Hello,

We sell novelty toys under our own brand and want a remote control tarantula for children of six and up, built under contract. It has to startle: black, hairy to the touch, at least 220 mm across its feet, with two blue eyes that light up. It should scuttle across wood, laminate or tile at 0.5 m/s or better, turn on the spot either way, and move all eight legs as it goes, each foot sweeping at least 20 mm.

It works with our existing 27 MHz four-button handset, which you need not design, and should answer at 6 m. Like our whole range it runs on four AA cells in series (6 V, each up to 14.5 mm across and 50.5 mm long). Plan for 18 minutes of driving on a set, at up to 4 W.

The toy must fit a display tray 300 by 300 mm and 90 mm deep, legs in any position, and weigh no more than 300 g with cells, because it will be dropped and thrown. It must pass EN 71, IEC 62115 and ASTM F963. The cells may be reached only with a tool, and nothing may come loose when the cover is off. A child will hold it by a leg and stall it against furniture; neither may break it.

We expect 100,000 a year. The works price, without handset and cells, should be about 5 US dollars, so please watch the number of tools and bought items.

The factory is a general toy maker. It does die casting, sewing, sheet metal pressing, plastics moulding of every usual kind, turning, decorating and electronics assembly, and buys from the usual trade suppliers of springs, motors, fasteners, foam, textiles and wire.

Regards,
Product manager

# The design

Positions are in millimetres from the floor below the drive axle: x forward, y left, z up.

**What the floor and the child ask of it**

I take 242 g with cells from a seller's figure for such a toy, which makes 2.37 N. I estimate its centre of mass 14.5 mm behind the drive axle. The worst loads are a stalled wheel, a leg used as a handle, and a fall with 92 g of cells inside.

**1. It rolls, and the legs only act**

A true walker with feet sweeping 32 mm would need 0.5 / 0.032 = 16 strides a second. I therefore put it on wheels hidden under the thorax and hang the legs clear. The unloaded feet are 12 to 18 mm up, which leaves room for sag.

**2. Two driven wheels and a sliding roller**

One motor driving both wheels, with a steered third wheel, can't turn the toy on the spot. Two motors can, with wheels 32.5 mm apart, and they need no steering gear.

The third support is a fixed roller 30 mm behind the axle. A castor would need a swivel above it, but the roller's top is at z 15 and the lower cells begin at about 17.

The roller carries 14.5 / 30 = 48% of the weight, 1.15 N, and must skid sideways in a turn.
- It is hard acetal with a crown. At friction 0.3 it resists with 0.3 × 1.15 × 30 = 10 N mm.
- The rubber tyres give 0.8 × 1.23 × 16.25 = 16 N mm.

**3. Cells close behind the wheels**

Four cells in a row would be 58 mm wide. They would hit the screw wells at the waist and have to move back, loading the roller further. Two over two, in a bay 30 mm wide and 54.9 mm long, can start 21 mm behind the axle.

**4. A gear train that hides between the wheels**

A 130-size motor runs at about 8,000 rpm under load. One stage from a 9-tooth pinion would need a gear of some 230 teeth, 115 mm across at module 0.5. Three stages, 9:29, 11:29 and 18:54, give 25.5:1, and the intermediate wheels stay at 15 mm.

- **Speed:** 1,900°/s on a stretched tyre of 19.35 mm radius is 0.64 m/s.
- **Torque needed:** a tyre slips at 0.8 × 0.61 × 19.35 = 9.4 mN m. The legs take about 1 N × 1.2 mm = 1.2 mN m more.
- **Torque given:** 0.85 × 25.5 × 0.72 = 15.6 mN m running and about 60 stalled.
- **Teeth:** at stall the last mesh carries 60 / 13.5 = 4.4 N over 2.1 mm of face. That is about 14 MPa, low for acetal, which yields at about 60.

The 54-tooth gears dip into a blister 3.4 mm above the floor. Sixty teeth would leave 1.9 mm.

The motors lie crosswise and staggered, one above the gears and one ahead of them, so the gearbox is only 38 mm wide. A nylon centre plate parts the trains and carries the inner end of each half axle, close beside its output gear. Plain bearings with 0.1 mm of play suit the price; ball bearings don't.

**5. The wheels waggle the legs**

A third motor would cost a motor, a driver and a train. Instead an eccentric of 1.2 mm throw beside each wheel slides a bar fore and aft. Each bar moves four levers through pins about 7 to 8 mm from their pivots, so each leg swings 9.4 to 10.5° each way, about five times a second. The pins stand outboard and inboard of the pivots in turn, so neighbours swing against each other.

The levers turn on 4.5 mm posts of the lower shell. A retainer ties the four post tops together and keeps bar and levers down. It is flat and plain, so one tool serves both sides.

**6. Legs that fold before they break**

Solid legs of 14 mm and, on average, 120 mm along the arch would weigh about 24 g each, 190 g for eight, and break the mass limit. They are blown in soft PVC with a 0.5 mm wall. I estimate that they fold at some 70 N mm and spring back, which spares the lever. Gripped at its bung a leg can't fold, and a stalled wheel then puts 60 / 1.2 = 50 N on one prong of the bar's fork, up to 4.4 mm from its root. That makes 50 × 4.4 × 6 / (2.9 × 1.6²) = 178 MPa, three times what acetal bears, so the prongs must be thicker before release. At 800,000 legs a year, blowing is also quicker than casting hollow vinyl.

A blown mouth is too vague to fit a joint, so a moulded bung is cemented into it. The bung is glued and snapped onto the lever's oval, barbed peg.

**7. Cells braced for a fall and locked in**

Stamped tongues press the cells. Stops take the shoulder at each plus end 2.7 mm or more from the wall, so a 1.2 mm pip stays at least 1.5 mm away and can't flatten its tongue.

The door has two tabs and one screw. The 2.6 mm thread is driven once through a 2.2 mm hole, in which the 1.9 mm neck then turns, so the screw stays with the door. A glued-in ribbon draws out the deep cells.

**8. Wires that never cross a moving joint**

The receiver board sits over the bay. Motor leads run back through the waist, and the eye leads have a loop of slack so that the upper shell can be lifted. The aerial lies inside the abdomen with both ends held on the board. Each motor has a resettable fuse that trips on stall.

**Making**

- Shells, door, wheels and retainers: moulded ABS. The lower shell carries the drive, the legs and the battery bay and has 1.2 mm walls; the domed upper one has 1 mm. The shells are flocked with nylon, with belly and sockets masked.
- Gears, pinions, eccentrics, bars and roller: moulded acetal. Gearbox halves, centre plate and levers: moulded nylon.
- Tyres: moulded thermoplastic rubber, keyed to the rims.
- Legs and palps: blown PVC, flocked. Bungs: moulded PVC, flocked.
- Half axles: cold headed and knurled by a fastener supplier. Contacts: stamped spring steel, nickel plated.
- Receiver board: two-layer FR4, surface mounted.
- Bought: motors, switch, LEDs, gear and roller pins, ribbon, screws.

**Assembly**

1. Press pinions on motors and output gears on half axles.
2. Press the gear pins into the right gearbox half. Load the right train and motor, the centre plate, then the left motor and train, and close with two screws.
3. Press on the tyred wheels, then the eccentrics.
4. Fit contacts, ribbon and switch in the lower shell, then the gearbox.
5. Drop in levers and bars; screw down the retainers.
6. Fit the board, solder the leads, glue the eyes into the upper shell.
7. Lay in the palps, close the shells with five screws, and glue and snap on the legs.
8. Insert cells, hook in the door with its roller, and drive its screw.

For service, the door screw opens the bay and five screws from below free the upper shell.

**Check against the brief**

- At least 220 mm across the feet: met, about 260 mm.
- Tray 300 × 300 × 90: met; about 256 long and 270 wide with the legs at full swing and thrown through their play, 78 high.
- 300 g: to be weighed; 242 g with cells is a seller's figure for such a toy.
- 0.5 m/s: met, 0.64 m/s by calculation.
- Turning on the spot: met by calculation on smooth hard floors, 16 N mm against 10. If the roller grips like the tyres it resists with 0.8 × 1.15 × 30 = 28 N mm, and the toy turns in an arc. Trials on wood, laminate and tile must rule that out, or the roller needs a slicker material.
- Feet sweep 20 mm: met, about 32 mm on the shortest legs, and still about 26 mm if play takes 0.5 of the bar's 2.4 mm.
- 27 MHz handset and 6 m reach: to be tested.
- Four AA cells, 6 V: met; two of 14.5 mm take 29 and have 29.1 or more each way, and 50.5 mm of length has 51.6 or more between the end ribs.
- 18 minutes at 4 W: to be tested; it takes 1.2 Wh, or 0.2 Ah at 6 V.
- Lit blue eyes, black pile: met, with two 3 mm LEDs and nylon 1 to 2 mm long.
- Tool-only access: met, one screw.
- Nothing loose with the cover off: the screw is captive and the ribbon glued; the hold of the roller's clips is to be tested.
- Falls, held by a leg, stalling, and the three standards: to be tested. By calculation a leg held at its bung still breaks the bar's fork, so its prongs must be thickened first.
- 5 dollars at 100,000 a year: not costed; quotes are needed for 26 injection-moulded, 9 blown and 3 stamped shapes, the half axle, the receiver board and 12 kinds of bought item. Leg drive from the wheels, plain bearings, and gears and retainers shared between sides serve it.

Trade-offs I accept:
- The blister grounds on any lump over about 3 mm between the wheels. A sill meets the tyres first; how high a one they climb is to be tested.
- Neighbouring legs come close enough at full swing for their pile to brush.
- The plastic bearings will wear.
- Only the belly switch cuts the supply, so a toy left on drains its cells.

design.py (build123d, millimetres) builds the pieces and their assembly, and ends with product, the parts list, where each made piece names the folder of its shop programs. Its other words: bodies: what moves as one, the first standing still; joins: how the copies of a body hold; joints: a tree, each at 0 in the pose drawn; holds_by: the pair that keeps a setting, or hand, or load; stops: copies that meet at the end of a range; loops: pins that close a linkage; couples: gears, screws, belts and cables; rolls: how it runs on the floor; cables: drawn only; order: each copy with the way it comes from, and how far; show: about six seconds of the product at work; along: threaded on before the wire is fixed; yearly: how many are made in a year; spec: the ratings, loads, sizes and flows of such a product; turn: leaves its place by turning; drives: what moves each axis. Part 1 of 2:

FILE: design.py
"""Radio-controlled tarantula: two driven wheels, a roller, and eight legs that the wheels waggle."""

import functools
import math
from bisect import bisect
from itertools import accumulate, zip_longest

from build123d import *


# The head points to +x and the left side to +y; x is measured from the drive axle.
LEFT, RIGHT = 1, -1
SIDES = (LEFT, RIGHT)
UPPER, LOWER = 1, -1
DRAFT, ROUND_DRAFT, SKIN_DRAFT = 0.6, 1, 1.5  # flat walls, bosses and holes, outer skin

# Skin. The nylon pile, 1 to 2 long, is drawn as part of the plastic
WALL, BACK_WALL = 1.2, 1  # the upper shell is a dome and carries nothing, so it is thinner
SEAM_THORAX, SEAM_ABDOMEN = 20, 43  # heights of the seam between the shells
SEAM_RAMP = (-52, -16)
# Rows: x, half width, underside, top, fullness below, fullness above. Ends: depth and fullness of tail and nose.
TRUNK = (((-95.5, 44, 7, 78, 2.2, 2.1), (-54, 44, 7, 78, 2.2, 2.1), (-44, 43, 7, 77, 2.4, 2.2), (-34, 39.5, 7, 74.5, 2.6, 2.3),
          (-25, 34.5, 7, 70, 2.7, 2.5), (-17, 30.5, 7, 61.5, 2.8, 2.7), (-9, 32, 6.8, 51, 2.8, 2.8), (2, 34.5, 6.5, 56, 2.8, 2.9),
          (18, 36, 6, 60, 2.8, 3), (58, 36, 6, 59, 2.8, 3)), ((41.5, 2.1), (40, 2.8)))
FANG = (((46, 8.3, 14, 44, 2.1, 2.4), (57, 8.3, 12, 43, 2.1, 2.4), (66, 8.3, 8.5, 38, 2.1, 2.4), (74.5, 8.3, 8.5, 31, 2.1, 2.4)), ((4, 2), (9, 2)))
FANG_Y = 7.6
SPINNERET = (((-102, 4.2, 39, 48, 2, 2), (-90, 4.6, 38, 49, 2, 2)), ((4.5, 2), (2.5, 2)))
SPINNERET_Y = 3.9
EYE_Y, EYE_Z, EYE_SEAT = 9, 48, 47.9  # 3 mm LEDs
LED_D, LED_FLANGE, LED_LEADS = 3, (3.8, 1), 4

# Screws that close the shells, and thread-forming screws inside
SHELL_SCREW, SHELL_PILOT, SHELL_CLEAR, SHELL_BOSS = 2.2, 1.75, 2.4, 4.4
FRONT_SCREW, FRONT_COLLAR, FRONT_FOOT, FRONT_SEAT, FRONT_PILOT_TOP = (31.5, 33.2), 7.2, 9.5, 11.8, 28
WELLS = (((-22, 23.4), 44), ((-22, -23.4), 44), ((-85.5, 0), 52))  # place, and height where the bosses meet
WELL_D, WELL_FLOOR, SPIGOT, PILOT_DEPTH = 4.8, 1.4, 1, 9
SMALL_SCREW, SMALL_PILOT, SMALL_CLEAR, SMALL_BOSS = 2, 1.6, 2.2, 4.2

# Wheels
AXLE_Z, AXLE_D, AXLE_FROM, AXLE_LENGTH, AXLE_CHAMFER = 19, 2, 0.1, 22, 0.2
JOURNAL_D = 3  # output gear and wheel are pressed against its two shoulders
TRACK, WHEEL_D, WHEEL_WIDTH = 32.5, 38, 5
RIM_D, RIM_WALL, RIDGE, WHEEL_WEB, WHEEL_HUB, SPOKES, SPOKE = 35, 1.1, (0.5, 1.6), 1.1, 5.4, 6, 1.2
TYRE_EDGE, TYRE_STRETCH, TYRE_KEY = 0.8, 0.8, 3  # the keys lie in gaps of the ridge
WHEEL_SLOT, WHEEL_GAP = (34.4, 6.3), 0.8  # the stretched tyre takes 0.35 of the gap
BLISTER_R, BLISTER_WIDTH, BLISTER_EDGE = 15.6, 9, 1
PRESS, LIGHT_PRESS = 0.06, 0.03  # in acetal; in ABS; all on knurls
LEAD_IN = 0.3  # chamfer of bores and posts

# Gear train of each wheel, module 0.5: 9:29, 11:29, 18:54, together 25.5:1
MODULE, PRESSURE_ANGLE, BACKLASH, SHIFT = 0.5, 20, 0.1, 0.4
MOTOR_Z, FIRST_Z, FIRST_PINION_Z, SECOND_Z, LAST_PINION_Z, OUTPUT_Z = 9, 29, 11, 29, 18, 54
SMALL_ADDENDUM = 0.8  # so that the motor's pinion passes through the seat of its nose
PIN_D, FIRST_PIN, SECOND_PIN, PIN_PRESS = 1.5, 28, 24, 0.015
RUNNING_PLAY = 0.1  # across the greased bores, slots and forks of the drive; with the axle's rock it adds 0.25 to the bar's throw
# Faces of the gears, measured outward from the centre plane
OUTPUT_FACE, OUTPUT_HUB, OUTPUT_WEB, OUTPUT_RIM = (0.8, 2.9), (4.8, 6), 1.1, 11.4
GATE_NOTCH = (1.8, 0.5)  # in the hub's end, it keeps the gate's vestige below the thrust face
SECOND_PINION, SECOND_FACE = (0.6, 7.4), (7.4, 9.3)
FIRST_PINION, FIRST_FACE = (7.25, 9.6), (9.6, 11.4)
MOTOR_PINION, PINION_HUB, PINION_END = (9, 13), 3.6, 0.9  # its closed end stops on the shaft
# 130-size motor
MOTOR_D, MOTOR_FLATS, MOTOR_LENGTH, MOTOR_NOSE, MOTOR_TAIL, MOTOR_SHAFT = 20, 15, 25, (6, 1.6), (10, 2), (2, 9.5)
MOTOR_FACE, MOTOR_TAGS, MOTOR_TAG_LENGTH = 7, ((7, 3), (7, -3)), 2.5
# Directions in the side view: axle to second gear; for each side, second gear to first, first to motor, and the motor's long axis
SECOND_WAY = 12
FIRST_WAY, MOTOR_WAY, MOTOR_TURN = {LEFT: 75, RIGHT: 5}, {LEFT: 80, RIGHT: 0}, {LEFT: 180, RIGHT: 90}

# Gearbox: two halves, and between them a plate that parts the left train from the right
CASE_WALL, CASE_DEPTH, CASE_CORNER, PLATE = 1.1, 11.9, 4, 1
CASE_OUTLINE = ((8.8, 12.9), (45.3, 12.9), (45.3, 35), (32.5, 50.1), (8.8, 50.1))
CHAMBER_R, CHAMBER_DEPTH, CHAMBER_FOOT = 14.6, 3.4, 8.4
BEARING_D, BEARING_END, INNER_BEARING_D = 5.2, 13.5, 4.4
NOSE_SEAT, NOSE_CUP, GEAR_ROOM, CAN_PLAY = MOTOR_NOSE[0] + 0.05, 8.4, 15.9, 0.12
PIN_BOSS, THRUST_BOSS, END_PLAY, INNER_PLAY = 3.8, 3.2, 0.15, 0.1
CASE_LUGS, LUG_D, LUG_DEPTH, DOWEL = ((43.2, 42.8), (-6.2, 36)), 5.6, {LEFT: 3.2, RIGHT: 7.4}, (3.8, 1.2)
CASE_EARS, EAR_Z, EAR_THICK, EAR_WIDTH = ((-10.5, 9.3), (49.3, 0)), 17.4, 1.4, 5.6

# Leg pairs 1 to 4 on the left side: pivot, heading of the lever, its length to the bend, its drive pin from the pivot
PAIRS = range(4)
PIVOTS = ((36.3, 23.9), (24.4, 30.1), (9.3, 25), (-8.4, 28.2))
HEADINGS = (57, 78, 96, 118)
LEVER_REACH = (12.5, 10.5, 14.5, 8)
PIN_ARM = 7  # outboard and inboard in turn, so that neighbours swing against each other
DRIVE_PINS = ((4.5, PIN_ARM), (-1.5, -PIN_ARM), (-0.7, PIN_ARM), (-1.7, -PIN_ARM))
POST_D, POST_RIB = 4.5, (7.2, 0.9)  # braced by ribs under the lever, and screwed to the retainer over it
LEVER_HUB, LEVER_ARM, LEVER_ARM_THICK, DRIVE_PIN_D = 7, 3.2, 2.6, 2
SOCKET_HALF = (7.8, 6.3, 6.5, 6.3)
SOCKET_DEEP = (10.5, 9.5, 9.5, 10)
SOCKET_HOOD, SOCKET_LENGTH, SOCKET_SETBACK, SOCKET_LEAN = 7, 15, 1.8, 3
PALP_AT, PALP_HEADING, PALP_SOCKET = (57.5, 23.5), 3, (6.5, 8.5)

# Eccentric, slide bar and retainer
THROW, ECCENTRIC_D, ECCENTRIC_FACE = 1.2, 6.6, ((TRACK + WHEEL_WIDTH) / 2, AXLE_FROM + AXLE_LENGTH)  # it stops on the wheel's hub
CRANK = {LEFT: 115, RIGHT: 65}  # the eccentrics' angles as drawn
BAR_Z, BAR_THICK, GUIDE_PLAY = 22.2, 1.6, 0.2
BAR_OUTLINE = ((-13.5, 19.6), (7, 19.6), (9, 20.4), (43.3, 20.4), (43.3, 30.5), (42.6, 32), (38.5, 32), (36.5, 29.8), (31.5, 29.8), (28, 27.4),
               (21, 27.4), (17.5, 29.8), (13, 29.8), (11.1, 33), (6.1, 33), (4.5, 29.8), (-2, 29.8), (-5.3, 25.5), (-13.5, 25.5))
FORK_PRONG, FORK_FOOT = 1.6, 16.3
GUIDES = PIVOTS[::2]  # the posts that also guide the bar
RETAINER_Z, RETAINER_THICK = 24, 1.2
RETAINER_OUTLINE = ((-11.2, 23), (8, 21.5), (39.3, 21.2), (39.3, 26.5), (29.5, 29.2), (26.8, 32.6), (22, 32.6), (17, 29.5), (-5, 29.5), (-11.2, 31))

# Limbs: stations along the lever, sideways and above it, from the lever's bend, and the thickness there
LIMB_WALL = 0.5  # blown hollow
PEG, PEG_RISE, PEG_BEND = (5, 4), 47, 3.5  # oval, so that a leg cannot turn on it
PEG_GRIP, PEG_LENGTH, PEG_BARB, PEG_TIP = 8.7, 11.7, 0.5, 0.4  # the barb lies on the underside, where the mould frees it
# A moulded bung closes each leg: it is cemented into the leg's mouth, and glued and snapped onto the peg
BUNG_FROM, MOUTH_AT, BUNG_FLOOR, BUNG_END, BUNG_WALL, GLUE_GAP = 1.7, 8, PEG_GRIP - 0.1, 12, 1, 0.05
TRIM_D, TRIM_POINT, TRIM_AT = 20, 118, 6.4  # the cutter that opens and bevels the mouth, and where its rim stops
SHOULDER = ((3, 0.06), (4.5, 0.4), (6, 0.8))  # along the peg, and how far the bung has grown from its collar into the thigh
ROOT_AT, ROOT_D = 12.5, 14
THIGH_FLAT = (1, 1.25, 1)  # at the first stations the sides are drawn without their pile, which may brush the next leg's
LEGS = (((20, -0.5, 22, 15.5), (34, -3.5, 34.5, 17), (58, -10, 33.5, 16), (80, -18, 26, 15), (93, -25, 14, 14), (102, -31, 4, 12.5), (108, -36, 0, 11.5)),
        ((18, 1.5, 20, 15.5), (31, 2.5, 29.5, 17), (50, 5, 27, 15.5), (62, 7, 20.5, 15), (67, 9, 11, 14.5), (73, 11, 3, 13.5), (83, 15, -1, 12)),
        ((18, 4, 20, 15.5), (31, 8, 31, 16), (49, 14.5, 28, 14.5), (60, 20.5, 21.5, 14), (68, 25, 13, 14), (76, 31, 6.5, 13.5), (86, 37, 4, 12)),
        ((18, 4.5, 21, 15), (31, 10.5, 33, 15.5), (48, 19.5, 30, 14.5), (57, 25.5, 23, 14), (63, 29, 13, 13.5), (69, 33, 3.5, 13), (77, 40, -2, 12)))
PALP = ((3, 0, 0.5, 13), (11, 0, 9, 14.5), (21, 0, 15, 14), (32, 0, 16, 13), (44, 0, 12.5, 12), (53, 0, 8, 11.5), (61, 0, 4.5, 11.5), (69, 0, 3, 11.5))
PALP_NECK, PALP_BEAD, PALP_BEAD_LENGTH, PALP_PLAY = (8, 7), (10, 9), 3, 0.05  # trapped between the shells

# Battery bay for four IEC R6 (AA) cells, two over two, as far forward as the wheels allow so that these carry the weight
CELL_D, CELL_LENGTH, CELL_PIP, CELL_PITCH = 14.3, 50.3, (5.1, 1.2), 14.5
BAY_X, BAY_Z, BAY_WIDTH, BAY_ROOF, BAY_WALL, BAY_FOOT = -48.9, 31.8, 30, 46.6, 1, 4
STRIP, CONTACT, CONTACT_SQUEEZE, CONTACT_BITE = 0.25, (25.1, 10), 0.35, 0.1
CONTACT_BARB, BARB_AT = (1.2, 0.25), 10
# Tongues: root, crest, width, tail, and the degrees by which they are bent further than they sit.
# They press a cell with 1.2 to 1.5 N and keep 0.4 of travel or more on the shortest one, 49.2 long
BRIDGE_TONGUE, END_TONGUE, BRIDGE_LANE = (-4.75, 7.25, 2.6, 3, 4.5), (0.8, 8.5, 2, 1.6, 2), 1.6
TONGUE_RISE, TAIL_ANGLE, TONGUE_R, TONGUE_SLIT = 2.4, 35, 1.2, 0.6
END_FOOT, END_TAG, END_TAG_HOLE = -0.8, (19.5, 3), (17.9, 1.2)
CROSS_TONGUE, CROSS_TOP, CROSS_BARB_AT = (*END_TONGUE[:3], 2.6, END_TONGUE[4]), 13, 8  # upright, with a longer tail for the deep cells to pass
RIB_DEPTH, RIB_LIP, RIB_FOOT = 1.5, 0.8, 19  # the longest cell, 51.2 across its corners, tilts in between the ribs
# At each plus end a stop takes the cell's shoulder, so that the pip can't crush its tongue when the toy falls
PLUS_STOP, STOP_FOOT, STOP_RAMP = 2.7, 33, 20  # from the end wall; where the deep cells' ramps begin, and their degrees
DOOR_STOPS, DOOR_STOP, DOOR_STOP_TOP, DOOR_STOP_PLAY = ((1, -CELL_PITCH / 2), (-1, 4)), (1, 4), 21.2, 0.4  # end and y of each post; wall and width
RIBBON_X, RIBBON, RIBBON_FROM, RIBBON_TAIL = -55, (10, 0.2), 13, 22  # it lies round the cells and draws them out

# Battery door, roller and switch
DOOR_X, DOOR_WIDTH, DOOR_GAP, DOOR_CORNER, LEDGE_GAP = (-80.2, -18.7), 35, 0.2, 0.8, 0.45
DOOR_SCREW, DOOR_EAR_R, DOOR_EAR_POINT, DOOR_SEAT, DOOR_EAR_TOP, NAIL_NOTCH = (-48.5, 22.5), 4.3, 0.5, 12.7, 14, 2.2
# The screw is captive: its thread is driven once through the ear, in which its neck then turns
DOOR_SCREW_D, DOOR_PITCH, DOOR_SCREW_LENGTH, DOOR_NECK, DOOR_EAR_HOLE, DOOR_PILOT = 2.6, 1.2, 14, (1.9, 7), 2.2, 2.1
DOOR_TABS, TAB_WIDTH, TAB_REACH, TAB_ROOT, TAB_SLOPE = ((-36, 10.2), (-61, 12)), 6, 1.4, 2.8, 17  # place and height
CELL_RIBS, CELL_RIB = (-45, -66), (1, 24)
ROLLER_X, ROLLER_D, ROLLER_WIDTH, ROLLER_WEB, ROLLER_PIN = -30, 15, 5, 1.6, (2, 14)
ROLLER_WELL, ROLLER_WELL_CORNER, CLIP, CLIP_FOOT, CLIP_BARB = (8.2, 6.7), 2.6, (4.2, 9.4), 5.6, 0.25
SADDLE_FROM = 5.75  # beyond the cheeks, the pin's ends bear on solid saddles
CLIP_POCKET, CLIP_ROOT = (6.4, ROLLER_PIN[1] + 0.4), 11.5  # the cheeks hang from the pocket's roof, so that they can bend
SWITCH_AT, SWITCH_Z, SWITCH_HOLES, SWITCH_TRAVEL = (-53.5, -22), 18.6, 15, 3  # slide switch of the SS-12F15 pattern
SWITCH_PLATE, SWITCH_CASE, SWITCH_KNOB, SWITCH_TAGS = (19.5, 5.8, 0.5), (10.6, 5.8, 5), (3, 8.8), (3, 3)

# Receiver board over the bay, and where its leads are soldered
BOARD_X, BOARD_Z, BOARD, BOARD_CORNER = -50, 54, (44, 30, 1), 1.5
BOARD_HOLES = ((-9, 11), (-9, -11))
PAD_X, PAD_PITCH = 19.8, 3.7
BOARD_PADS = {"right motor": (PAD_X, 11.2), "left eye": (PAD_X, 3.8), "right eye": (PAD_X, -3.8), "left motor": (PAD_X, -11.2),
              "supply": (-PAD_X, -6.4), "aerial": (-PAD_X, 11), "aerial anchor": (8.8, 13)}

SLOPE, ROUND_SLOPE = (math.tan(math.radians(angle)) for angle in (DRAFT, ROUND_DRAFT))


# ---------------------------------------------------------------- lofted bodies


def polar(radius, angle, centre=(0, 0)):
    return centre[0] + radius * math.cos(math.radians(angle)), centre[1] + radius * math.sin(math.radians(angle))


def seam(x):
    """Height of the seam between the shells."""
    t = min(max((x - SEAM_RAMP[0]) / (SEAM_RAMP[1] - SEAM_RAMP[0]), 0), 1)
    return SEAM_ABDOMEN + (SEAM_THORAX - SEAM_ABDOMEN) * t * t * (3 - 2 * t)


def beyond_seam(side, shift=0.0, reach=140):
    """All that lies above (UPPER) or below (LOWER) the seam."""
    (rear, front), third = SEAM_RAMP, (SEAM_RAMP[1] - SEAM_RAMP[0]) / 3
    high, low, far = SEAM_ABDOMEN + shift, SEAM_THORAX + shift, SEAM_THORAX + side * reach
    with BuildPart() as space:
        with BuildSketch(Plane.XZ):
            with BuildLine():
                Bezier((rear, high), (rear + third, high), (front - third, low), (front, low))
                Polyline((front, low), (reach, low), (reach, far), (-reach, far), (-reach, high), (rear, high))
            make_face()
        extrude(amount=reach, both=True)
    return space.part


def between(xs, values, x):
    """The value at x on a smooth curve that passes through the given ones and never overshoots them."""
    rates = [(b - a) / (q - p) for a, b, p, q in zip(values, values[1:], xs, xs[1:])]
    slopes = [rates[0], *(2 * p * q / (p + q) if p * q > 0 else 0 for p, q in zip(rates, rates[1:])), rates[-1]]
    k = min(max(bisect(xs, x) - 1, 0), len(xs) - 2)
    step = xs[k + 1] - xs[k]
    t = (x - xs[k]) / step
    return (1 - t) ** 2 * ((1 + 2 * t) * values[k] + t * step * slopes[k]) + t * t * ((3 - 2 * t) * values[k + 1] + (t - 1) * step * slopes[k + 1])


def spaced(points, count):
    """So many points at even steps along a fine chain of points."""
    run = [0, *accumulate(math.dist(a, b) for a, b in zip(points, points[1:]))]
    marks = [(min(bisect(run, s := run[-1] * k / (count - 1)), len(run) - 1), s) for k in range(count)]
    return [tuple(a + (b - a) * (s - run[i - 1]) / (run[i] - run[i - 1]) for a, b in zip(points[i - 1], points[i])) for i, s in marks], run[-1]


def arch(x, half, base, crown, fullness, slope):
    """A half section across X from its widest line at base to its crown; it leans in by slope, the draft."""
    lean = min(slope * abs(crown - base), 0.5 * half)
    turns = [k * math.pi / 200 for k in range(201)]
    rises = [abs(math.sin(t)) ** (2 / fullness) if 0 < k < 200 else 0 for k, t in enumerate(turns)]
    fine = [(x, (half - lean * r) * math.copysign(abs(math.cos(t)) ** (2 / fullness), math.cos(t)), base + (crown - base) * r) for t, r in zip(turns, rises)]
    points, length = spaced(fine, 15)
    ways = [Vector(0, -lean, way * (crown - base)).normalized() * (length / 14) for way in (1, -1)]
    return Wire([Edge.make_spline([Vector(p) for p in points], ways, parameters=list(range(15)), scale=False), Edge.make_line(points[-1], points[0])])


@functools.cache
def body(shape, side, inset, past):
    """The upper or lower half of a lofted shape, inset from its skin; it reaches a little past the seam."""
    rows, ends = shape
    xs, halves, lows, highs, full_low, full_high = zip(*rows)
    first, last = xs[0] + inset, xs[-1] - inset

    def skin(x):
        into = [max(1 - max(far, 0) / depth, 0) for far, (depth, _) in zip((x - xs[0], xs[-1] - x), ends)]
        left = math.prod((1 - s**power) ** (1 / power) for s, (_, power) in zip(into, ends))
        return between(xs, halves, x) * left, side * (seam(x) + (between(xs, highs if side == UPPER else lows, x) - seam(x)) * left)

    def inner(x):
        near = [(skin(x + inset * math.sin(t)), inset * math.cos(t)) for t in (k * math.pi / 24 for k in range(-12, 13) if inset or not k)]
        return x, min(s[0] - d for s, d in near), side * min(s[1] - d for s, d in near)

    fine = [inner(first + (last - first) * (1 - math.cos(k * math.pi / 300)) / 2) for k in range(301)]
    fine = [p for p in fine if p[1] > 0.12 * max(halves) and side * (p[2] - seam(p[0])) > 0.4]
    stations, _ = spaced(fine, min(max(round((last - first) / 3), 16), 48))
    sections = []
    for k, (x, half, crown) in enumerate(stations):
        a, b = stations[max(k - 1, 0)], stations[min(k + 1, len(stations) - 1)]
        steep = min(math.hypot(1, (b[1] - a[1]) / (b[0] - a[0])), 4)
        fullness = between(xs, full_high if side == UPPER else full_low, x)
        sections.append(arch(x, half, seam(x) - side * past, crown, fullness, math.tan(math.radians(SKIN_DRAFT)) * steep))
    return Solid.make_loft(sections)


def socket(mouth, heading, half, deep, side, inset, past, out):
    """Half of a leg's or palp's socket; its mouth leans back for draft, and lies further out by out."""
    section = arch(0, half - inset, -side * past, side * (deep - inset), 2.3, math.tan(math.radians(SKIN_DRAFT)))
    lean = Rot(0, -side * SOCKET_LEAN, 0)
    tube = Solid.make_loft([Pos(inset - SOCKET_LENGTH, 0, 0) * lean * section, Pos(out, 0, 0) * lean * section], ruled=True)
    return Pos(*mouth, SEAM_THORAX) * Rot(0, 0, heading) * tube


def bulges(side, inset, past, out):
    """Fangs, spinnerets and sockets of one shell; the leg sockets reach further out by out."""
    found = []
    for hand in SIDES:
        step = 0.05 * (hand == RIGHT)
        found += [Pos(0, hand * y, 0) * body(shape, side, inset, past + step) for shape, y in ((FANG, FANG_Y), (SPINNERET, SPINNERET_Y))]
        deep = PALP_SOCKET[1] if side == LOWER else SOCKET_HOOD
        found.append(socket((PALP_AT[0], hand * PALP_AT[1]), hand * PALP_HEADING, PALP_SOCKET[0], deep, side, inset, past + 0.1, -inset))
        for k in PAIRS:
            x, y = polar(LEVER_REACH[k] - SOCKET_SETBACK, HEADINGS[k], PIVOTS[k])
            deep = SOCKET_DEEP[k] if side == LOWER else SOCKET_HOOD
            found.append(socket((x, hand * y), hand * HEADINGS[k], SOCKET_HALF[k], deep, side, inset, past + 0.15 + 0.05 * k, out))
    return found


@functools.cache
def hull(side, inset=0.0, out=0.0):
    """One shell as a solid, inset from the skin."""
    past = 0.4 + inset / 2
    with BuildPart() as solid:
        add(body(TRUNK, side, inset, past), clean=False)
        add(bulges(side, inset, past + 0.05, out), clean=False)
    return solid.part


def belly(inset):
    """The trunk's lower half, inset from the skin: the door and its ledge are cut from it."""
    return body(TRUNK, LOWER, inset, 0.4 + inset / 2)


@functools.cache
def within(side):
    """All that lies inside the middle of one shell's wall, or over its seam: bosses and ribs end on it."""
    with BuildPart() as space:
        add(hull(side, (WALL if side == LOWER else BACK_WALL) / 2), clean=False)
        add(beyond_seam(-side, side * 0.2), clean=False)
    return space.part


def taper_pin(at, d, z0, z1, d1=None):
    """An upright round pin or hole from z0 to z1; it narrows toward z1 by the draft, or to d1."""
    length = abs(z1 - z0)
    end = d1 / 2 if d1 else d / 2 - length * ROUND_SLOPE
    plane = Plane((*at, z0), x_dir=(0.8, 0.6, 0), z_dir=(0, 0, z1 - z0))
    return Solid.make_cylinder(d / 2, length, plane) if end == d / 2 else Solid.make_cone(d / 2, end, length, plane)


def boss(at, d, root, tip):
    """An upright boss, d across at its tip."""
    return taper_pin(at, d + 2 * abs(tip - root) * ROUND_SLOPE, root, tip, d)


def pilot(at, d, mouth, end):
    """A cored hole, d across half way down."""
    return taper_pin(at, d + abs(end - mouth) * ROUND_SLOPE, mouth, end)


def bore(at, d, z0, z1):
    return taper_pin(at, d, z0, z1, d)


def lead_in(at, d, z, way):
    """The chamfer at the mouth of a bore that runs up (1) or down (-1) from z."""
    return taper_pin(at, d + 2 * LEAD_IN, z, z + way * (LEAD_IN + 0.1), d - 0.2)


def post(at, d, root, tip):
    """An upright pin with a chamfered tip."""
    return [bore(at, d, root, tip - LEAD_IN), taper_pin(at, d, tip - LEAD_IN, tip, d - 2 * LEAD_IN)]


def drum(x, z, radius, width, y=0):
    """A cylinder that lies across the body."""
    return Solid.make_cylinder(radius, width, Plane((x, y - width / 2, z), x_dir=(0, 0, 1), z_dir=(0, 1, 0)))


def block(xs, ys, zs):
    return Solid.make_box(*(abs(b - a) for a, b in (xs, ys, zs)), Plane((min(xs), min(ys), min(zs))))


def wedge(xs, ys, z0, z1):
    """A block that narrows from z0 toward z1 by the draft."""
    with BuildPart() as solid:
        with BuildSketch(Plane.XY.offset(z0)):
            with Locations((sum(xs) / 2, sum(ys) / 2)):
                Rectangle(abs(xs[1] - xs[0]), abs(ys[1] - ys[0]))
        extrude(amount=z1 - z0, taper=DRAFT)
    return solid.part


def span(middle, size):
    return middle - size / 2, middle + size / 2


def both_sides(*points):
    return [(x, hand * y) for x, y in points for hand in SIDES]


# ---------------------------------------------------------------- limbs


def dome(radius):
    """Sections (along, half width, half height) of a half ball, from its rim to its tip."""
    return [(along, half, half) for along, half in (polar(radius, a) for a in (74, 58, 43, 28, 14))]


def limb_body(stations, heading, root, inset, turn=0, flat=()):
    """A limb through stations (x, y, z, thickness) with a domed tip; root: its sections before the first station.
    flat: by how much each side is flatter at the first stations; turn says where the sides lie."""
    points = [Vector(s[:3]) for s in stations]
    line = Edge.make_spline(points, [heading, (points[-1] - points[-2]).normalized()])
    marks = [0, *(line.param_at_point(p) * line.length for p in points[1:-1]), line.length]
    radii, count = [s[3] / 2 - inset for s in stations], round(line.length / 3)
    widths = [radius - less for radius, less in zip_longest(radii, flat, fillvalue=0)]
    steps = [line.length * ((1 - math.cos(k * math.pi / count)) / 8 + 0.75 * k / count) for k in range(count + 1)]
    profile = [*root, *((s, between(marks, widths, s), between(marks, radii, s)) for s in steps), *((line.length + s, a, b) for s, a, b in dome(radii[-1]))]
    sections = []
    for s, wide, high in profile:
        on = min(max(s / line.length, 0), 1)
        way = line % on
        side = way.cross(Vector(0, 1, 0)).cross(way).rotate(Axis((0, 0, 0), way), turn)
        plane = Plane(line @ on + way * (s - on * line.length), x_dir=side, z_dir=way)
        ring = [plane.from_local_coords((wide * x, high * y)) for x, y in (polar(1, a) for a in range(0, 361, 30))]
        rate = plane.y_dir * high * math.pi / 6
        sections.append(Wire([Edge.make_spline(ring[k:k + 7], [rate * sense, rate * -sense], parameters=list(range(7)), scale=False) for k, sense in ((0, 1), (6, -1))]))
    return Solid.make_loft(sections)


def peg_plane(along, reach=0):
    """Square to the peg, so far from the bend of a lever of that reach; x lies sideways and y upward."""
    way = Vector(math.cos(math.radians(PEG_RISE)), 0, math.sin(math.radians(PEG_RISE)))
    return Plane(Vector(reach, 0, 0) + way * along, x_dir=(0, 1, 0), z_dir=way)


def leg_axes(k, hand):
    """A leg's own axes, seen from the lever's bend: z along its neck, y across the plane of its arch; and that plane's roll."""
    way = peg_plane(0).z_dir
    square = Plane((0, 0, 0), x_dir=Vector(0, 1, 0).cross(way), z_dir=way)
    seen = [square.to_local_coords(Vector(u, hand * v, z)) for u, v, z, _ in LEGS[k]]
    roll = round(math.degrees(math.atan2(sum(p.X * p.Y for p in seen), sum(p.X * p.X for p in seen))))
    return square.location * Rot(0, 0, roll), roll


def leg_stations(k, hand):
    axes = Plane(leg_axes(k, hand)[0])
    return [(0, 0, ROOT_AT, ROOT_D), *((*axes.to_local_coords(Vector(u, hand * v, z)), d) for u, v, z, d in LEGS[k])]


def mouth(inset):
    """Half width and half height of a leg's open end, inset from the skin."""
    return ROOT_D / 2 - THIGH_FLAT[0] - inset, ROOT_D / 2 - inset


def mouth_bevel():
    """The cone to which a leg's mouth is cut, and on which it meets its bung."""
    return taper_pin((0, 0), TRIM_D, TRIM_AT, TRIM_AT + (TRIM_D - PEG[1]) / 2 / math.tan(math.radians(TRIM_POINT / 2)), PEG[1])


def leg_form(k, hand, inset, more):
    """A leg as a solid, inset from the skin, its open end longer by more."""
    root = [((MOUTH_AT - more - ROOT_AT) * share, *mouth(inset)) for share in (1, 0.65, 0.3)]
    return limb_body(leg_stations(k, hand), Vector(0, 0, 1), root, inset, -leg_axes(k, hand)[1], THIGH_FLAT)


def make_leg(k, hand):
    with BuildPart() as leg:
        add(leg_form(k, hand, 0, 0.4), clean=False)
        add(leg_form(k, hand, LIMB_WALL, 0.8), mode=Mode.SUBTRACT, clean=False)
        add(mouth_bevel(), mode=Mode.SUBTRACT, clean=False)
    return leg.part


def make_leg_bung():
    """The rounded root of a leg; z runs along the peg from the lever's bend."""
    hole = [size / 2 + GLUE_GAP for size in PEG]
    spigot = mouth(LIMB_WALL + 2 * GLUE_GAP)
    with BuildPart() as bung:
        with BuildSketch(Plane.XY.offset(MOUTH_AT)):
            Ellipse(*mouth(0))
        extrude(amount=BUNG_END - MOUTH_AT)
        add(mouth_bevel(), mode=Mode.INTERSECT)
        for along, grown in ((BUNG_FROM, 0), *SHOULDER, (MOUTH_AT, 1)):
            with BuildSketch(Plane.XY.offset(along)):
                Ellipse(*(half + BUNG_WALL + grown * (full - half - BUNG_WALL) for half, full in zip(hole, mouth(0))))
        loft()
        for along, less in ((MOUTH_AT, -0.02), (BUNG_END - 2 * LEAD_IN, 0.02), (BUNG_END, LEAD_IN)):
            with BuildSketch(Plane.XY.offset(along)):
                Ellipse(*(half - less for half in spigot))
        loft(ruled=True)
        for along, more in ((BUNG_FROM, LEAD_IN), (BUNG_FROM + LEAD_IN, 0.04), (BUNG_FLOOR, -0.03)):
            with BuildSketch(Plane.XY.offset(along)):
                Ellipse(*(half + more for half in hole))
        loft(ruled=True, mode=Mode.SUBTRACT)
        for along, less in ((BUNG_FLOOR, 0.1), (BUNG_END, 0)):
            with BuildSketch(Plane.XY.offset(along)):
                Ellipse(*(half - BUNG_WALL - less for half in spigot))
        loft(mode=Mode.SUBTRACT)
    return bung.part


def palp_form(inset, more):
    """A palp as a solid, inset from the skin: flat at its root, with an oval neck and a bead behind the socket's wall."""
    bead_from = -WALL - PALP_PLAY - PALP_BEAD[1] / 2 * math.tan(math.radians(SOCKET_LEAN))
    bead_to = bead_from - PALP_BEAD_LENGTH
    heading = (Vector(PALP[1][:3]) - Vector(PALP[0][:3])).normalized()
    with BuildPart() as form:
        add(limb_body(PALP, heading, [(-s, a, b) for s, a, b in reversed(dome(PALP[0][3] / 2 - inset))], inset))
        split(bisect_by=Plane.YZ.offset(PALP_PLAY + 0.4 + inset))
        with BuildSketch(Plane.YZ.offset(bead_to)):
            Ellipse(*(size / 2 - inset for size in PALP_NECK))
        extrude(amount=PALP[0][0] - bead_to)
        with BuildSketch(Plane.YZ.offset(bead_from - inset)):
            Ellipse(*(size / 2 - inset for size in PALP_BEAD))
        extrude(amount=-(PALP_BEAD_LENGTH - inset + more))
    return form.part


def make_palp():
    with BuildPart() as palp:
        add(palp_form(0, 0))
        add(palp_form(LIMB_WALL, 1), mode=Mode.SUBTRACT)
    return palp.part


# ---------------------------------------------------------------- places that follow from the sizes

AXLE = (0, AXLE_Z)
SECOND_AT = polar(MODULE * (LAST_PINION_Z + OUTPUT_Z) / 2, SECOND_WAY, AXLE)
FIRST_AT = {hand: polar(MODULE * (FIRST_PINION_Z + SECOND_Z) / 2, FIRST_WAY[hand], SECOND_AT) for hand in SIDES}
MOTOR_AT = {hand: polar(MODULE * (MOTOR_Z + FIRST_Z) / 2, MOTOR_WAY[hand], FIRST_AT[hand]) for hand in SIDES}
PIN_BORE = PIN_D + RUNNING_PLAY
JOURNAL = (OUTPUT_HUB[1], (TRACK - WHEEL_WIDTH) / 2)
BAR_SHIFT = {hand: polar(THROW, CRANK[hand])[0] for hand in SIDES}
BAY_LENGTH = CELL_LENGTH + 2 * (STRIP + TONGUE_RISE - CONTACT_SQUEEZE)
CROSS_Z = BAY_Z - (CELL_PITCH - CONTACT[1]) / 2 - CROSS_TOP
DOOR_BOSS_TOP = DOOR_SEAT + DOOR_SCREW_LENGTH + 0.3
ROLLER_Z = ROLLER_D / 2
LEVER_FOOT, LEVER_TOP = SEAM_THORAX - PEG[1] / 2 - 0.2, BAR_Z
GEARBOX_EARS = [*both_sides(CASE_EARS[0]), CASE_EARS[1]]
SWITCH_SCREWS = [(x, SWITCH_AT[1]) for x in span(SWITCH_AT[0], SWITCH_HOLES)]
BOARD_SCREWS = [(BOARD_X + x, y) for x, y in BOARD_HOLES]


def swing(k, shift):
    """The angle to which a lever of pair k is turned when its bar is moved forward by shift."""
    x, y = DRIVE_PINS[k]
    return math.degrees(math.copysign(math.acos((x + shift) / math.hypot(x, y)), y) - math.atan2(y, x))


# ---------------------------------------------------------------- shells and door


def door_prism(grow):
    """The door's outline without its ear, grown all round, as a prism that ends inside the body."""
    with BuildPart() as prism:
        with BuildSketch():
            with Locations((sum(DOOR_X) / 2, 0)):
                RectangleRounded(DOOR_X[1] - DOOR_X[0] + 2 * grow, DOOR_WIDTH + 2 * grow, DOOR_CORNER + grow)
        extrude(amount=SEAM_ABDOMEN)
        split(bisect_by=Plane((DOOR_X[1], 0, DOOR_EAR_TOP), z_dir=(1, 0, 4)), keep=Keep.BOTTOM)
    return prism.part


def ear_prism(grow, top):
    """The outline of the door's pointed ear, up to a height; grown all round, it has the nail notch at its tip."""
    radius = DOOR_EAR_R + grow
    with BuildPart() as prism:
        with BuildSketch():
            with Locations(DOOR_SCREW):
                Ellipse(radius, radius + DOOR_EAR_POINT)
                Rectangle(2 * radius, DOOR_SCREW[1] - DOOR_WIDTH / 2 + 0.6 + grow, align=(Align.CENTER, Align.MAX))
                if grow:
                    with Locations((0, DOOR_EAR_R + DOOR_EAR_POINT + DOOR_GAP)):
                        Circle(NAIL_NOTCH / 2 + grow - DOOR_GAP)
        extrude(amount=top)
    return prism.part


def bay_prism(grow):
    """The room of the cells, grown all round."""
    more = 2 * (grow + (BAY_Z - BAY_FOOT) * SLOPE)
    with BuildPart() as prism:
        with BuildSketch(Plane.XY.offset(BAY_FOOT)):
            with Locations((BAY_X, 0)):
                Rectangle(BAY_LENGTH + more, BAY_WIDTH + more)
        extrude(amount=BAY_ROOF + grow - BAY_FOOT, taper=DRAFT)
    return prism.part


def roller_niche(grow):
    """Room for the roller's hood in the bay's front wall, grown all round."""
    reach = ROLLER_WELL[0] + WALL + 0.4 + grow
    with BuildPart() as niche:
        with BuildSketch(Plane.XY.offset(BAY_FOOT)):
            with Locations((ROLLER_X, 0)):
                Rectangle(reach, ROLLER_WELL[1] + 2 * (WALL + 2.6 + grow), align=(Align.MIN, Align.CENTER))
        extrude(amount=ROLLER_D + grow - BAY_FOOT, taper=DRAFT)
    return niche.part


def bay_wall(end, z):
    """x of the bay's front (1) or rear (-1) wall at a height."""
    return BAY_X + end * (BAY_LENGTH / 2 - (z - BAY_Z) * SLOPE)


def bay_stop(end):
    """The stop of a deep cell, on the edge of an outer rib; its ramp leads the cell in."""
    edge = (CELL_PITCH + CONTACT[1]) / 2 - RIB_LIP
    with BuildPart() as stop:
        add(wedge(span(bay_wall(end, BAY_ROOF), 2 * PLUS_STOP), (end * edge, end * (edge + WALL)), BAY_ROOF, STOP_FOOT - 1))
        split(bisect_by=Plane((bay_wall(end, STOP_FOOT) - end * RIB_DEPTH, 0, STOP_FOOT), z_dir=(end, 0, math.tan(math.radians(STOP_RAMP)))))
    return stop.part


def bay_room():
    """The room of the cells, with the ribs and slots that hold the contacts."""
    outer, inner = ((CELL_PITCH + way * CONTACT[1]) / 2 for way in (1, -1))
    top = BAY_Z + CONTACT[0] / 2
    with BuildPart() as room:
        add(bay_prism(0))
        for end in (1, -1):
            face = bay_wall(end, BAY_ROOF)
            with BuildSketch(Plane.XY.offset(BAY_ROOF)):
                with Locations(*both_sides((face, BAY_WIDTH / 2))):
                    Rectangle(2 * RIB_DEPTH, BAY_WIDTH - 2 * (outer - RIB_LIP))
            extrude(amount=RIB_FOOT - BAY_ROOF, taper=DRAFT, mode=Mode.SUBTRACT)
            with BuildSketch(Plane.XY.offset(BAY_ROOF)):
                with Locations((face, 0)):
                    Rectangle(2 * RIB_DEPTH, 2 * (inner + RIB_LIP))
            extrude(amount=(RIB_FOOT if end > 0 else CROSS_Z + CROSS_TOP) - BAY_ROOF, taper=DRAFT, mode=Mode.SUBTRACT)
            add(bay_stop(end), mode=Mode.SUBTRACT)
            # Dovetail slots, in which the contacts' edges wedge
            for hand in SIDES:
                for z in (top, RIB_FOOT - 1):
                    wall, edge = bay_wall(end, z), CONTACT[1] / 2 + STRIP - CONTACT_BITE - 0.1 + 2 * (top - z) * SLOPE
                    steps = ((0, edge), (0.1, edge), (0.1 + RIB_DEPTH, edge - RIB_DEPTH))
                    with BuildSketch(Plane.XY.offset(z)):
                        Polygon(*((wall - end * depth, hand * CELL_PITCH / 2 + way * half) for way in (1, -1) for depth, half in steps[::way]), align=None)
                loft(ruled=True)
        rear = bay_wall(-1, BAY_ROOF + BAY_WALL)
        add([block((rear - 0.1, rear + 1), span(hand * CELL_PITCH / 2, END_TAG[1] + 0.4), (BAY_ROOF - 0.5, BAY_ROOF + 2)) for hand in SIDES])
    return room.part


def door_tab(x, z, grow, thick, reach, foot):
    """A tab of the door that rises outward with the belly, or the window that takes it; its root reaches down by foot."""
    edge, rise = -DOOR_WIDTH / 2 - DOOR_GAP * bool(grow), math.tan(math.radians(TAB_SLOPE))
    inner, tip = -DOOR_WIDTH / 2 + TAB_ROOT + 3 * grow, -DOOR_WIDTH / 2 - reach
    under = lambda y: z - grow / 5 + (-DOOR_WIDTH / 2 - y) * rise
    root = edge + 0.1 * (not grow)
    with BuildPart() as tab:
        with BuildSketch(Plane.YZ.offset(x)):
            Polygon((inner, under(inner) - foot), (inner, under(inner) + thick), (tip, under(tip) + thick), (tip, under(tip)), (root, under(root)), (root, under(root) - foot), align=None)
        extrude(amount=TAB_WIDTH / 2 + grow, both=True)
    return tab.part


def well(at, top, grow):
    """A screw well, or with grow the tube round it."""
    return boss(at, WELL_D + 2 * grow, BAY_FOOT, top - WELL_FLOOR + (WELL_FLOOR + SPIGOT) * grow / WALL)


def post_form(at, play, z0, z1):
    """A stretch of a lever's post, or with play of the bore that turns on it; both have the same draft."""
    low, high = (POST_D + play + 2 * (RETAINER_Z - LEAD_IN - z) * SLOPE for z in (z0, z1))
    return taper_pin(at, low, z0, z1, high)


def lever_post(k, hand):
    """A post that reaches the retainer; the lever stands on its four ribs."""
    at, (long, thick) = (PIVOTS[k][0], hand * PIVOTS[k][1]), POST_RIB
    with BuildPart() as upright:
        add([post_form(at, 0, BAY_FOOT, RETAINER_Z - LEAD_IN), taper_pin(at, POST_D, RETAINER_Z - LEAD_IN, RETAINER_Z, POST_D - 2 * LEAD_IN)])
        with BuildSketch(Plane.XY.offset(LEVER_FOOT)):
            with Locations(Pos(*at) * Rot(0, 0, hand * HEADINGS[k])):
                Rectangle(long, thick)
                Rectangle(thick, long)
        extrude(amount=BAY_FOOT - LEVER_FOOT, taper=-DRAFT)
    return upright.part


def lower_fittings():
    """Bay, door ledge, tubes, posts and bosses of the lower shell."""
    with BuildPart() as ledge:
        add(door_prism(DOOR_GAP + WALL))
        add(belly(2 * WALL + LEDGE_GAP), mode=Mode.SUBTRACT, clean=False)
    with BuildPart() as fittings:
        add([bay_prism(BAY_WALL), roller_niche(BAY_WALL), ear_prism(DOOR_GAP + WALL, DOOR_EAR_TOP + WALL)])
        add(boss(DOOR_SCREW, 2 * DOOR_SCREW_D, DOOR_EAR_TOP, DOOR_BOSS_TOP))
        add([well(at, top, WALL) for at, top in WELLS])
        add([boss(at, SMALL_BOSS, BAY_ROOF + BAY_WALL / 2, BOARD_Z) for at in BOARD_SCREWS])
        for places, top in ((GEARBOX_EARS, EAR_Z), (SWITCH_SCREWS, SWITCH_Z)):
            add([boss(at, SMALL_BOSS, BAY_FOOT, top) for at in places])
        add([lever_post(k, hand) for k in PAIRS for hand in SIDES])
        add(ledge.part, clean=False)
        add(within(LOWER), mode=Mode.INTERSECT, clean=False)
    return fittings.part


def palp_holes():
    found = []
    for hand in SIDES:
        with BuildPart() as hole:
            with BuildSketch(Plane(palp_place(hand) * Plane.YZ.location)):
                Ellipse(*(size / 2 for size in PALP_NECK), rotation=0)
            extrude(amount=2 * WALL, both=True)
        found.append(hole.part)
    return found


def make_lower_shell():
    front = both_sides(FRONT_SCREW)
    with BuildPart() as recess:
        add(door_prism(DOOR_GAP))
        add(belly(WALL + LEDGE_GAP), mode=Mode.SUBTRACT, clean=False)
    with BuildPart() as blister:
        add(drum(*AXLE, BLISTER_R, BLISTER_WIDTH))
        fillet(blister.edges().filter_by(GeomType.CIRCLE), BLISTER_EDGE)
        add(block(span(0, 30), span(0, 20), (0, CHAMBER_FOOT)), mode=Mode.INTERSECT)
    with BuildPart() as shell:
        add(hull(LOWER), clean=False)
        # Blister over the output gears, collars of the front screws
        add([blister.part, *(boss(at, FRONT_COLLAR, SEAM_THORAX + 0.3, FRONT_FOOT) for at in front)], clean=False)
        add(hull(LOWER, WALL, 3), mode=Mode.SUBTRACT, clean=False)
        add([boss(at, SHELL_BOSS + 0.6, FRONT_SEAT, SEAM_THORAX + 0.2) for at in front], clean=False)
        add(beyond_seam(UPPER), mode=Mode.SUBTRACT, clean=False)
        add(lower_fittings(), clean=False)
        # Door opening and bay
        add(recess.part, mode=Mode.SUBTRACT, clean=False)
        add([bay_room(), roller_niche(0), ear_prism(DOOR_GAP, DOOR_EAR_TOP), *(door_tab(x, z, 0.5, WALL + 0.9, TAB_REACH + 0.8, 3) for x, z in DOOR_TABS)],
            mode=Mode.SUBTRACT, clean=False)
        # Wheel slots, the blister's hollow, the switch's slot and the palps' holes
        openings = [drum(*AXLE, BLISTER_R - 1.1, BLISTER_WIDTH - 2 * WALL), *palp_holes()]
        for hand in SIDES:
            openings += [block(span(0, WHEEL_SLOT[0]), span(hand * TRACK / 2, WHEEL_SLOT[1]), (0, DOOR_EAR_TOP)),
                         drum(*AXLE, WHEEL_D / 2 + WHEEL_GAP, WHEEL_SLOT[1], hand * TRACK / 2) & block(span(0, 50), span(0, 50), (0, DOOR_EAR_TOP))]
        openings.append(block(span(SWITCH_AT[0], SWITCH_KNOB[0] + SWITCH_TRAVEL + 1), span(SWITCH_AT[1], SWITCH_KNOB[0] + 0.6), (0, SWITCH_Z)))
        add(openings, mode=Mode.SUBTRACT, clean=False)
        # Screw holes
        neck_end = DOOR_SEAT + DOOR_NECK[1]
        holes = [boss(DOOR_SCREW, DOOR_SCREW_D + 0.2, DOOR_SEAT, neck_end), pilot(DOOR_SCREW, DOOR_PILOT, neck_end, DOOR_BOSS_TOP + 1)]
        for at, top in WELLS:
            holes += [well(at, top, 0), bore(at, SHELL_CLEAR, top - 3, top + 1), bore(at, SHELL_BOSS + 0.2, top, top + 2)]
        for at in front:
            holes += [bore(at, WELL_D, 0, FRONT_SEAT), boss(at, SHELL_CLEAR, SEAM_THORAX + 1, FRONT_SEAT - 0.1)]
        for places, top, depth in ((GEARBOX_EARS, EAR_Z, 6), (SWITCH_SCREWS, SWITCH_Z, 6.1), (both_sides(*PIVOTS), RETAINER_Z, 8), (BOARD_SCREWS, BOARD_Z, 6)):
            holes += [pilot(at, SMALL_PILOT, top + 1, top - depth) for at in places]
        add(holes, mode=Mode.SUBTRACT, clean=False)
    return shell.part


def eye_hole(hand, to):
    return Solid.make_cylinder(LED_D / 2 + GLUE_GAP, to - EYE_SEAT, Plane((EYE_SEAT, hand * EYE_Y, EYE_Z), z_dir=(1, 0, 0)))


def make_upper_shell():
    front, top = both_sides(FRONT_SCREW), TRUNK[0][1][3]
    with BuildPart() as fittings:
        add([boss(at, SHELL_BOSS, top, foot) for at, foot in WELLS])
        add([boss(at, SHELL_BOSS + 0.1, top, SEAM_THORAX + 1) for at in front])
        add([block((EYE_SEAT, EYE_SEAT + 9), span(hand * EYE_Y, 5), (EYE_Z - 2.6, top)) for hand in SIDES])
        add(within(UPPER), mode=Mode.INTERSECT, clean=False)
    with BuildPart() as shell:
        add(hull(UPPER), clean=False)
        add(hull(UPPER, BACK_WALL, 3), mode=Mode.SUBTRACT, clean=False)
        add([fittings.part, *(bore(at, SHELL_BOSS - 0.1, SEAM_THORAX - 0.1, SEAM_THORAX + 3) for at in front)], clean=False)
        add(beyond_seam(LOWER), mode=Mode.SUBTRACT, clean=False)
        holes = [*palp_holes(), *(eye_hole(hand, EYE_SEAT + 9) for hand in SIDES)]
        holes += [pilot(at, SHELL_PILOT, foot - 1, foot + PILOT_DEPTH) for at, foot in WELLS]
        holes += [pilot(at, SHELL_PILOT, SEAM_THORAX - 1, FRONT_PILOT_TOP) for at in front]
        add(holes, mode=Mode.SUBTRACT, clean=False)
    return shell.part


def roller_well(grow):
    """The room of the roller in the door, round at its ends, grown all round."""
    radius, half = ROLLER_WELL[0] + grow, ROLLER_WELL[1] / 2 + grow
    rim = half - radius * math.tan(math.radians(SKIN_DRAFT))
    with BuildPart() as room:
        with BuildSketch(Plane.XY.offset(ROLLER_Z)) as side:
            Polygon((ROLLER_X, -half), (ROLLER_X + radius, -rim), (ROLLER_X + radius, rim), (ROLLER_X, half), align=None)
            fillet(side.vertices().group_by(Axis.X)[-1], ROLLER_WELL_CORNER + grow)
        revolve(axis=Axis((ROLLER_X, 0, ROLLER_Z), (0, -1, 0)), revolution_arc=180)
        extrude(room.faces().filter_by(Plane.XY), amount=ROLLER_Z)
    return room.part

def roller_clips():
    """Two pairs of cheeks with a flared mouth, which the roller's pin snaps into, and the two saddles that carry it."""
    pin_d, end = ROLLER_PIN[0], CLIP_POCKET[1] / 2 + WALL / 2
    slit = pin_d - 2 * CLIP_BARB
    with BuildPart() as clips:
        add(wedge(span(ROLLER_X, CLIP[0]), span(0, CLIP[1]), CLIP_ROOT + WALL / 2, CLIP_FOOT))
        add([roller_well(0), wedge(span(ROLLER_X, slit + 0.04), span(0, 2 * CLIP[1]), CLIP_FOOT - 0.1, CLIP_ROOT)], mode=Mode.SUBTRACT)
        with BuildSketch(Plane.XZ):
            Polygon((ROLLER_X - pin_d / 2 - 0.1, CLIP_FOOT), (ROLLER_X + pin_d / 2 + 0.1, CLIP_FOOT), (ROLLER_X, ROLLER_Z), align=None)
        extrude(amount=CLIP[1], both=True, mode=Mode.SUBTRACT)
        add([wedge(span(ROLLER_X, CLIP[0]), (hand * SADDLE_FROM, hand * end), CLIP_ROOT + WALL / 2, ROLLER_Z) for hand in SIDES])
        add(drum(ROLLER_X, ROLLER_Z, pin_d / 2, 2 * end), mode=Mode.SUBTRACT)
    return clips.part


def clip_pocket(grow):
    return wedge(span(ROLLER_X, CLIP_POCKET[0] + 2 * grow), span(0, CLIP_POCKET[1] + 2 * grow), BAY_FOOT, CLIP_ROOT + grow)


def door_stop(end, y):
    """The stop of a near cell, a T-shaped post that passes under the pip; when struck, it leans on the contact's plate."""
    face = bay_wall(end, DOOR_STOP_TOP) - end * (PLUS_STOP + DOOR_STOP_PLAY)
    with BuildPart() as post:
        with BuildSketch(Plane((face, y, DOOR_STOP_TOP), x_dir=(end, 0, 0), z_dir=(0, 0, 1))):
            Rectangle(*DOOR_STOP, align=(Align.MIN, Align.CENTER))
            Rectangle(PLUS_STOP - STRIP, DOOR_STOP[0], align=(Align.MIN, Align.CENTER))
        extrude(amount=BAY_FOOT - DOOR_STOP_TOP, taper=-DRAFT)
        chamfer(post.edges().group_by(Axis.Z)[-1].sort_by(SortBy.LENGTH)[-1], LEAD_IN)
    return post.part


def make_battery_door():
    with BuildPart() as fittings:
        add([roller_well(WALL), clip_pocket(WALL)])
        add(bore(DOOR_SCREW, 2 * DOOR_EAR_R - 0.2, BAY_FOOT, DOOR_EAR_TOP))
        # Ribs that keep the cells up
        with BuildSketch(Plane.XY.offset(BAY_Z - CELL_PITCH)):
            with Locations(*((x, 0) for x in CELL_RIBS)):
                Rectangle(*CELL_RIB)
        extrude(amount=BAY_FOOT + CELL_PITCH - BAY_Z, taper=-DRAFT)
        add([door_stop(end, y) for end, y in DOOR_STOPS])
        add([door_tab(x, z, 0, WALL, TAB_REACH, 3) for x, z in DOOR_TABS])
        add(belly(WALL / 2), mode=Mode.INTERSECT, clean=False)
    with BuildPart() as door:
        add([door_prism(0), ear_prism(0, DOOR_EAR_TOP)])
        add(belly(0), mode=Mode.INTERSECT, clean=False)
        add(belly(WALL), mode=Mode.SUBTRACT, clean=False)
        add(fittings.part, clean=False)
        add([roller_well(0), clip_pocket(0), bore(DOOR_SCREW, 2 * DOOR_SCREW_D + 0.1, 0, DOOR_SEAT), bore(DOOR_SCREW, DOOR_EAR_HOLE, 0, DOOR_EAR_TOP + 1)],
            mode=Mode.SUBTRACT, clean=False)
        add(roller_clips(), clean=False)
    return door.part


def make_roller():
    radius, half = ROLLER_D / 2, ROLLER_WIDTH / 2
    hub, rim, inner = 2.3, radius - 2.6, ROLLER_PIN[0] / 2 + 0.1
    with BuildPart() as roller:
        with BuildSketch(Plane.XZ):
            with BuildLine():
                steps = ((inner, half + 0.5), (hub, half + 0.5), (hub + 0.1, ROLLER_WEB / 2), (rim - 0.1, ROLLER_WEB / 2), (rim, half), (radius - 1.6, half))
                Polyline(*((r, -z) for r, z in reversed(steps)), *steps)
                ThreePointArc(steps[-1], (radius, 0), (steps[-1][0], -half))
            make_face()
        revolve(axis=Axis.Z)
    return roller.part


# ---------------------------------------------------------------- drive


def teeth(count, shift=0.0, addendum=1.0, backlash=BACKLASH):
    """The outline of an involute gear, with a tooth on +x."""
    angle, pitch = math.radians(PRESSURE_ANGLE), MODULE * count / 2
    base, tip, root = pitch * math.cos(angle), pitch + MODULE * (addendum + shift), pitch - MODULE * (1.25 - shift)
    involute = lambda a: math.tan(a) - a
    half = (MODULE * (math.pi / 2 + 2 * shift * math.tan(angle)) - backlash) / (2 * pitch) + involute(angle)
    start = max(base, root)
    flank = [(r, math.degrees(half - involute(math.acos(base / r)))) for r in (start, start + 0.4 * (tip - start), tip)]
    edges = []
    for k in range(count):
        turn = 360 * k / count
        rise, fall = ([polar(r, turn + way * a) for r, a in flank] for way in (-1, 1))
        gap = [polar(root, turn + flank[0][1]), polar(root, turn + 360 / count - flank[0][1])]
        edges += [Edge.make_three_point_arc(*rise), Edge.make_line(rise[2], fall[2]), Edge.make_three_point_arc(*fall[::-1]), Edge.make_line(*gap)]
        if start > root:
            edges += [Edge.make_line(fall[0], gap[0]), Edge.make_line(polar(root, turn - flank[0][1]), rise[0])]
    return Face(Wire(edges))


def small_teeth(count):
    return teeth(count, SHIFT, SMALL_ADDENDUM, 0)


def make_motor_pinion():
    (start, end), shaft_end = MOTOR_PINION, MOTOR_FACE + MOTOR_SHAFT[1]
    with BuildPart() as pinion:
        with BuildSketch(Plane.XY.offset(start)):
            add(small_teeth(MOTOR_Z))
        extrude(amount=end - start)
        add(boss((0, 0), PINION_HUB, end, shaft_end + PINION_END))
        add([bore((0, 0), MOTOR_SHAFT[0] - PRESS, start, shaft_end), lead_in((0, 0), MOTOR_SHAFT[0] - PRESS, start, 1)], mode=Mode.SUBTRACT)
    return pinion.part


def compound_gear(pinion, pinion_face, wheel, wheel_face):
    with BuildPart() as gear:
        for outline, (start, end) in ((pinion, pinion_face), (wheel, wheel_face)):
            with BuildSketch(Plane.XY.offset(start)):
                add(outline)
                Circle(PIN_BORE / 2, mode=Mode.SUBTRACT)
            extrude(amount=end - start)
        add([lead_in((0, 0), PIN_BORE, pinion_face[0], 1), lead_in((0, 0), PIN_BORE, wheel_face[1], -1)], mode=Mode.SUBTRACT)
    return gear.part


def make_first_gear():
    return compound_gear(small_teeth(FIRST_PINION_Z), FIRST_PINION, teeth(FIRST_Z, -SHIFT), FIRST_FACE)


def make_second_gear():
    return compound_gear(teeth(LAST_PINION_Z, backlash=0), SECOND_PINION, teeth(SECOND_Z, -SHIFT), SECOND_FACE)


def make_output_gear():
    start, end = OUTPUT_FACE
    with BuildPart() as gear:
        with BuildSketch(Plane.XY.offset(start)):
            add(teeth(OUTPUT_Z))
        extrude(amount=end - start)
        add(taper_pin((0, 0), 2 * OUTPUT_RIM, start, end - OUTPUT_WEB), mode=Mode.SUBTRACT)
        add(taper_pin((0, 0), OUTPUT_HUB[0], end, OUTPUT_HUB[1]))
        add(block((0, OUTPUT_HUB[0]), span(0, GATE_NOTCH[0]), span(OUTPUT_HUB[1], 2 * GATE_NOTCH[1])), mode=Mode.SUBTRACT)
        add([bore((0, 0), AXLE_D - PRESS, 0, OUTPUT_HUB[1]), lead_in((0, 0), AXLE_D - PRESS, OUTPUT_HUB[1], -1)], mode=Mode.SUBTRACT)
    return gear.part


def steel_pin(d, start, length, edge):
    with BuildPart() as pin:
        with Locations((0, 0, start)):
            Cylinder(d / 2, length, align=(Align.CENTER, Align.CENTER, Align.MIN))
        chamfer(pin.edges().filter_by(GeomType.CIRCLE), edge)
    return pin.part


def make_half_axle():
    """Knurled under the output gear, and under wheel and eccentric; its inner tip runs in the centre plate."""
    with BuildPart() as axle:
        add([steel_pin(AXLE_D, AXLE_FROM, AXLE_LENGTH, AXLE_CHAMFER), bore((0, 0), JOURNAL_D, *JOURNAL)])
    return axle.part


def ridge(less):
    """The outline of the ridge round a wheel's rim, with a gap at each spoke."""
    radius = RIM_D / 2 + RIDGE[0] - less
    with BuildSketch() as outline:
        Circle(radius)
        with PolarLocations(radius, SPOKES):
            Rectangle(4 * RIDGE[0], TYRE_KEY, mode=Mode.SUBTRACT)
    return outline.sketch


def make_wheel():
    """A dished wheel, its spokes on the inner side; the ridge holds the tyre on and turns it."""
    half = WHEEL_WIDTH / 2
    with BuildPart() as wheel:
        Cylinder(RIM_D / 2, WHEEL_WIDTH)
        extrude(ridge(0), amount=RIDGE[1] / 2, both=True)
        add(taper_pin((0, 0), RIM_D - 2 * RIM_WALL + 0.2, -half, half - WHEEL_WEB, RIM_D - 2 * RIM_WALL - 0.2), mode=Mode.SUBTRACT)
        add(boss((0, 0), WHEEL_HUB, half - WHEEL_WEB, -half))
        with BuildSketch(Plane.XY.offset(half - WHEEL_WEB)):
            with PolarLocations((RIM_D - RIM_WALL) / 4 + 0.5, SPOKES):
                Rectangle((RIM_D - RIM_WALL) / 2 - 1, SPOKE)
        extrude(amount=-2.9, taper=2 * ROUND_DRAFT)
        add([bore((0, 0), AXLE_D - LIGHT_PRESS, -half, half), lead_in((0, 0), AXLE_D - LIGHT_PRESS, -half, 1)], mode=Mode.SUBTRACT)
    return wheel.part


def make_tyre():
    # Drawn as moulded; stretched onto the rim it is 0.7 larger
    inner = (RIM_D - TYRE_STRETCH) / 2
    with BuildPart() as tyre:
        with BuildSketch(Plane.XZ) as section:
            with Locations((inner, 0)):
                Rectangle(WHEEL_D / 2 - inner, WHEEL_WIDTH, align=(Align.MIN, Align.CENTER))
            fillet(section.vertices().group_by(Axis.X)[-1], TYRE_EDGE)
        revolve(axis=Axis.Z)
        extrude(ridge(LIGHT_PRESS), amount=RIDGE[1] / 2, both=True, mode=Mode.SUBTRACT)
    return tyre.part


def make_eccentric():
    with BuildPart() as eccentric:
        with BuildSketch(Plane.XY.offset(ECCENTRIC_FACE[0])):
            with Locations((THROW, 0)):
                Circle(ECCENTRIC_D / 2)
            Circle((AXLE_D - PRESS) / 2, mode=Mode.SUBTRACT)
        extrude(amount=ECCENTRIC_FACE[1] - ECCENTRIC_FACE[0])
        add(lead_in((0, 0), AXLE_D - PRESS, ECCENTRIC_FACE[0], 1), mode=Mode.SUBTRACT)
    return eccentric.part


def motor_outline(grow=0.0):
    with BuildSketch() as outline:
        Circle(MOTOR_D / 2 + grow)
        Rectangle(2 * MOTOR_D, MOTOR_FLATS + 2 * grow, mode=Mode.INTERSECT)
    return outline.sketch
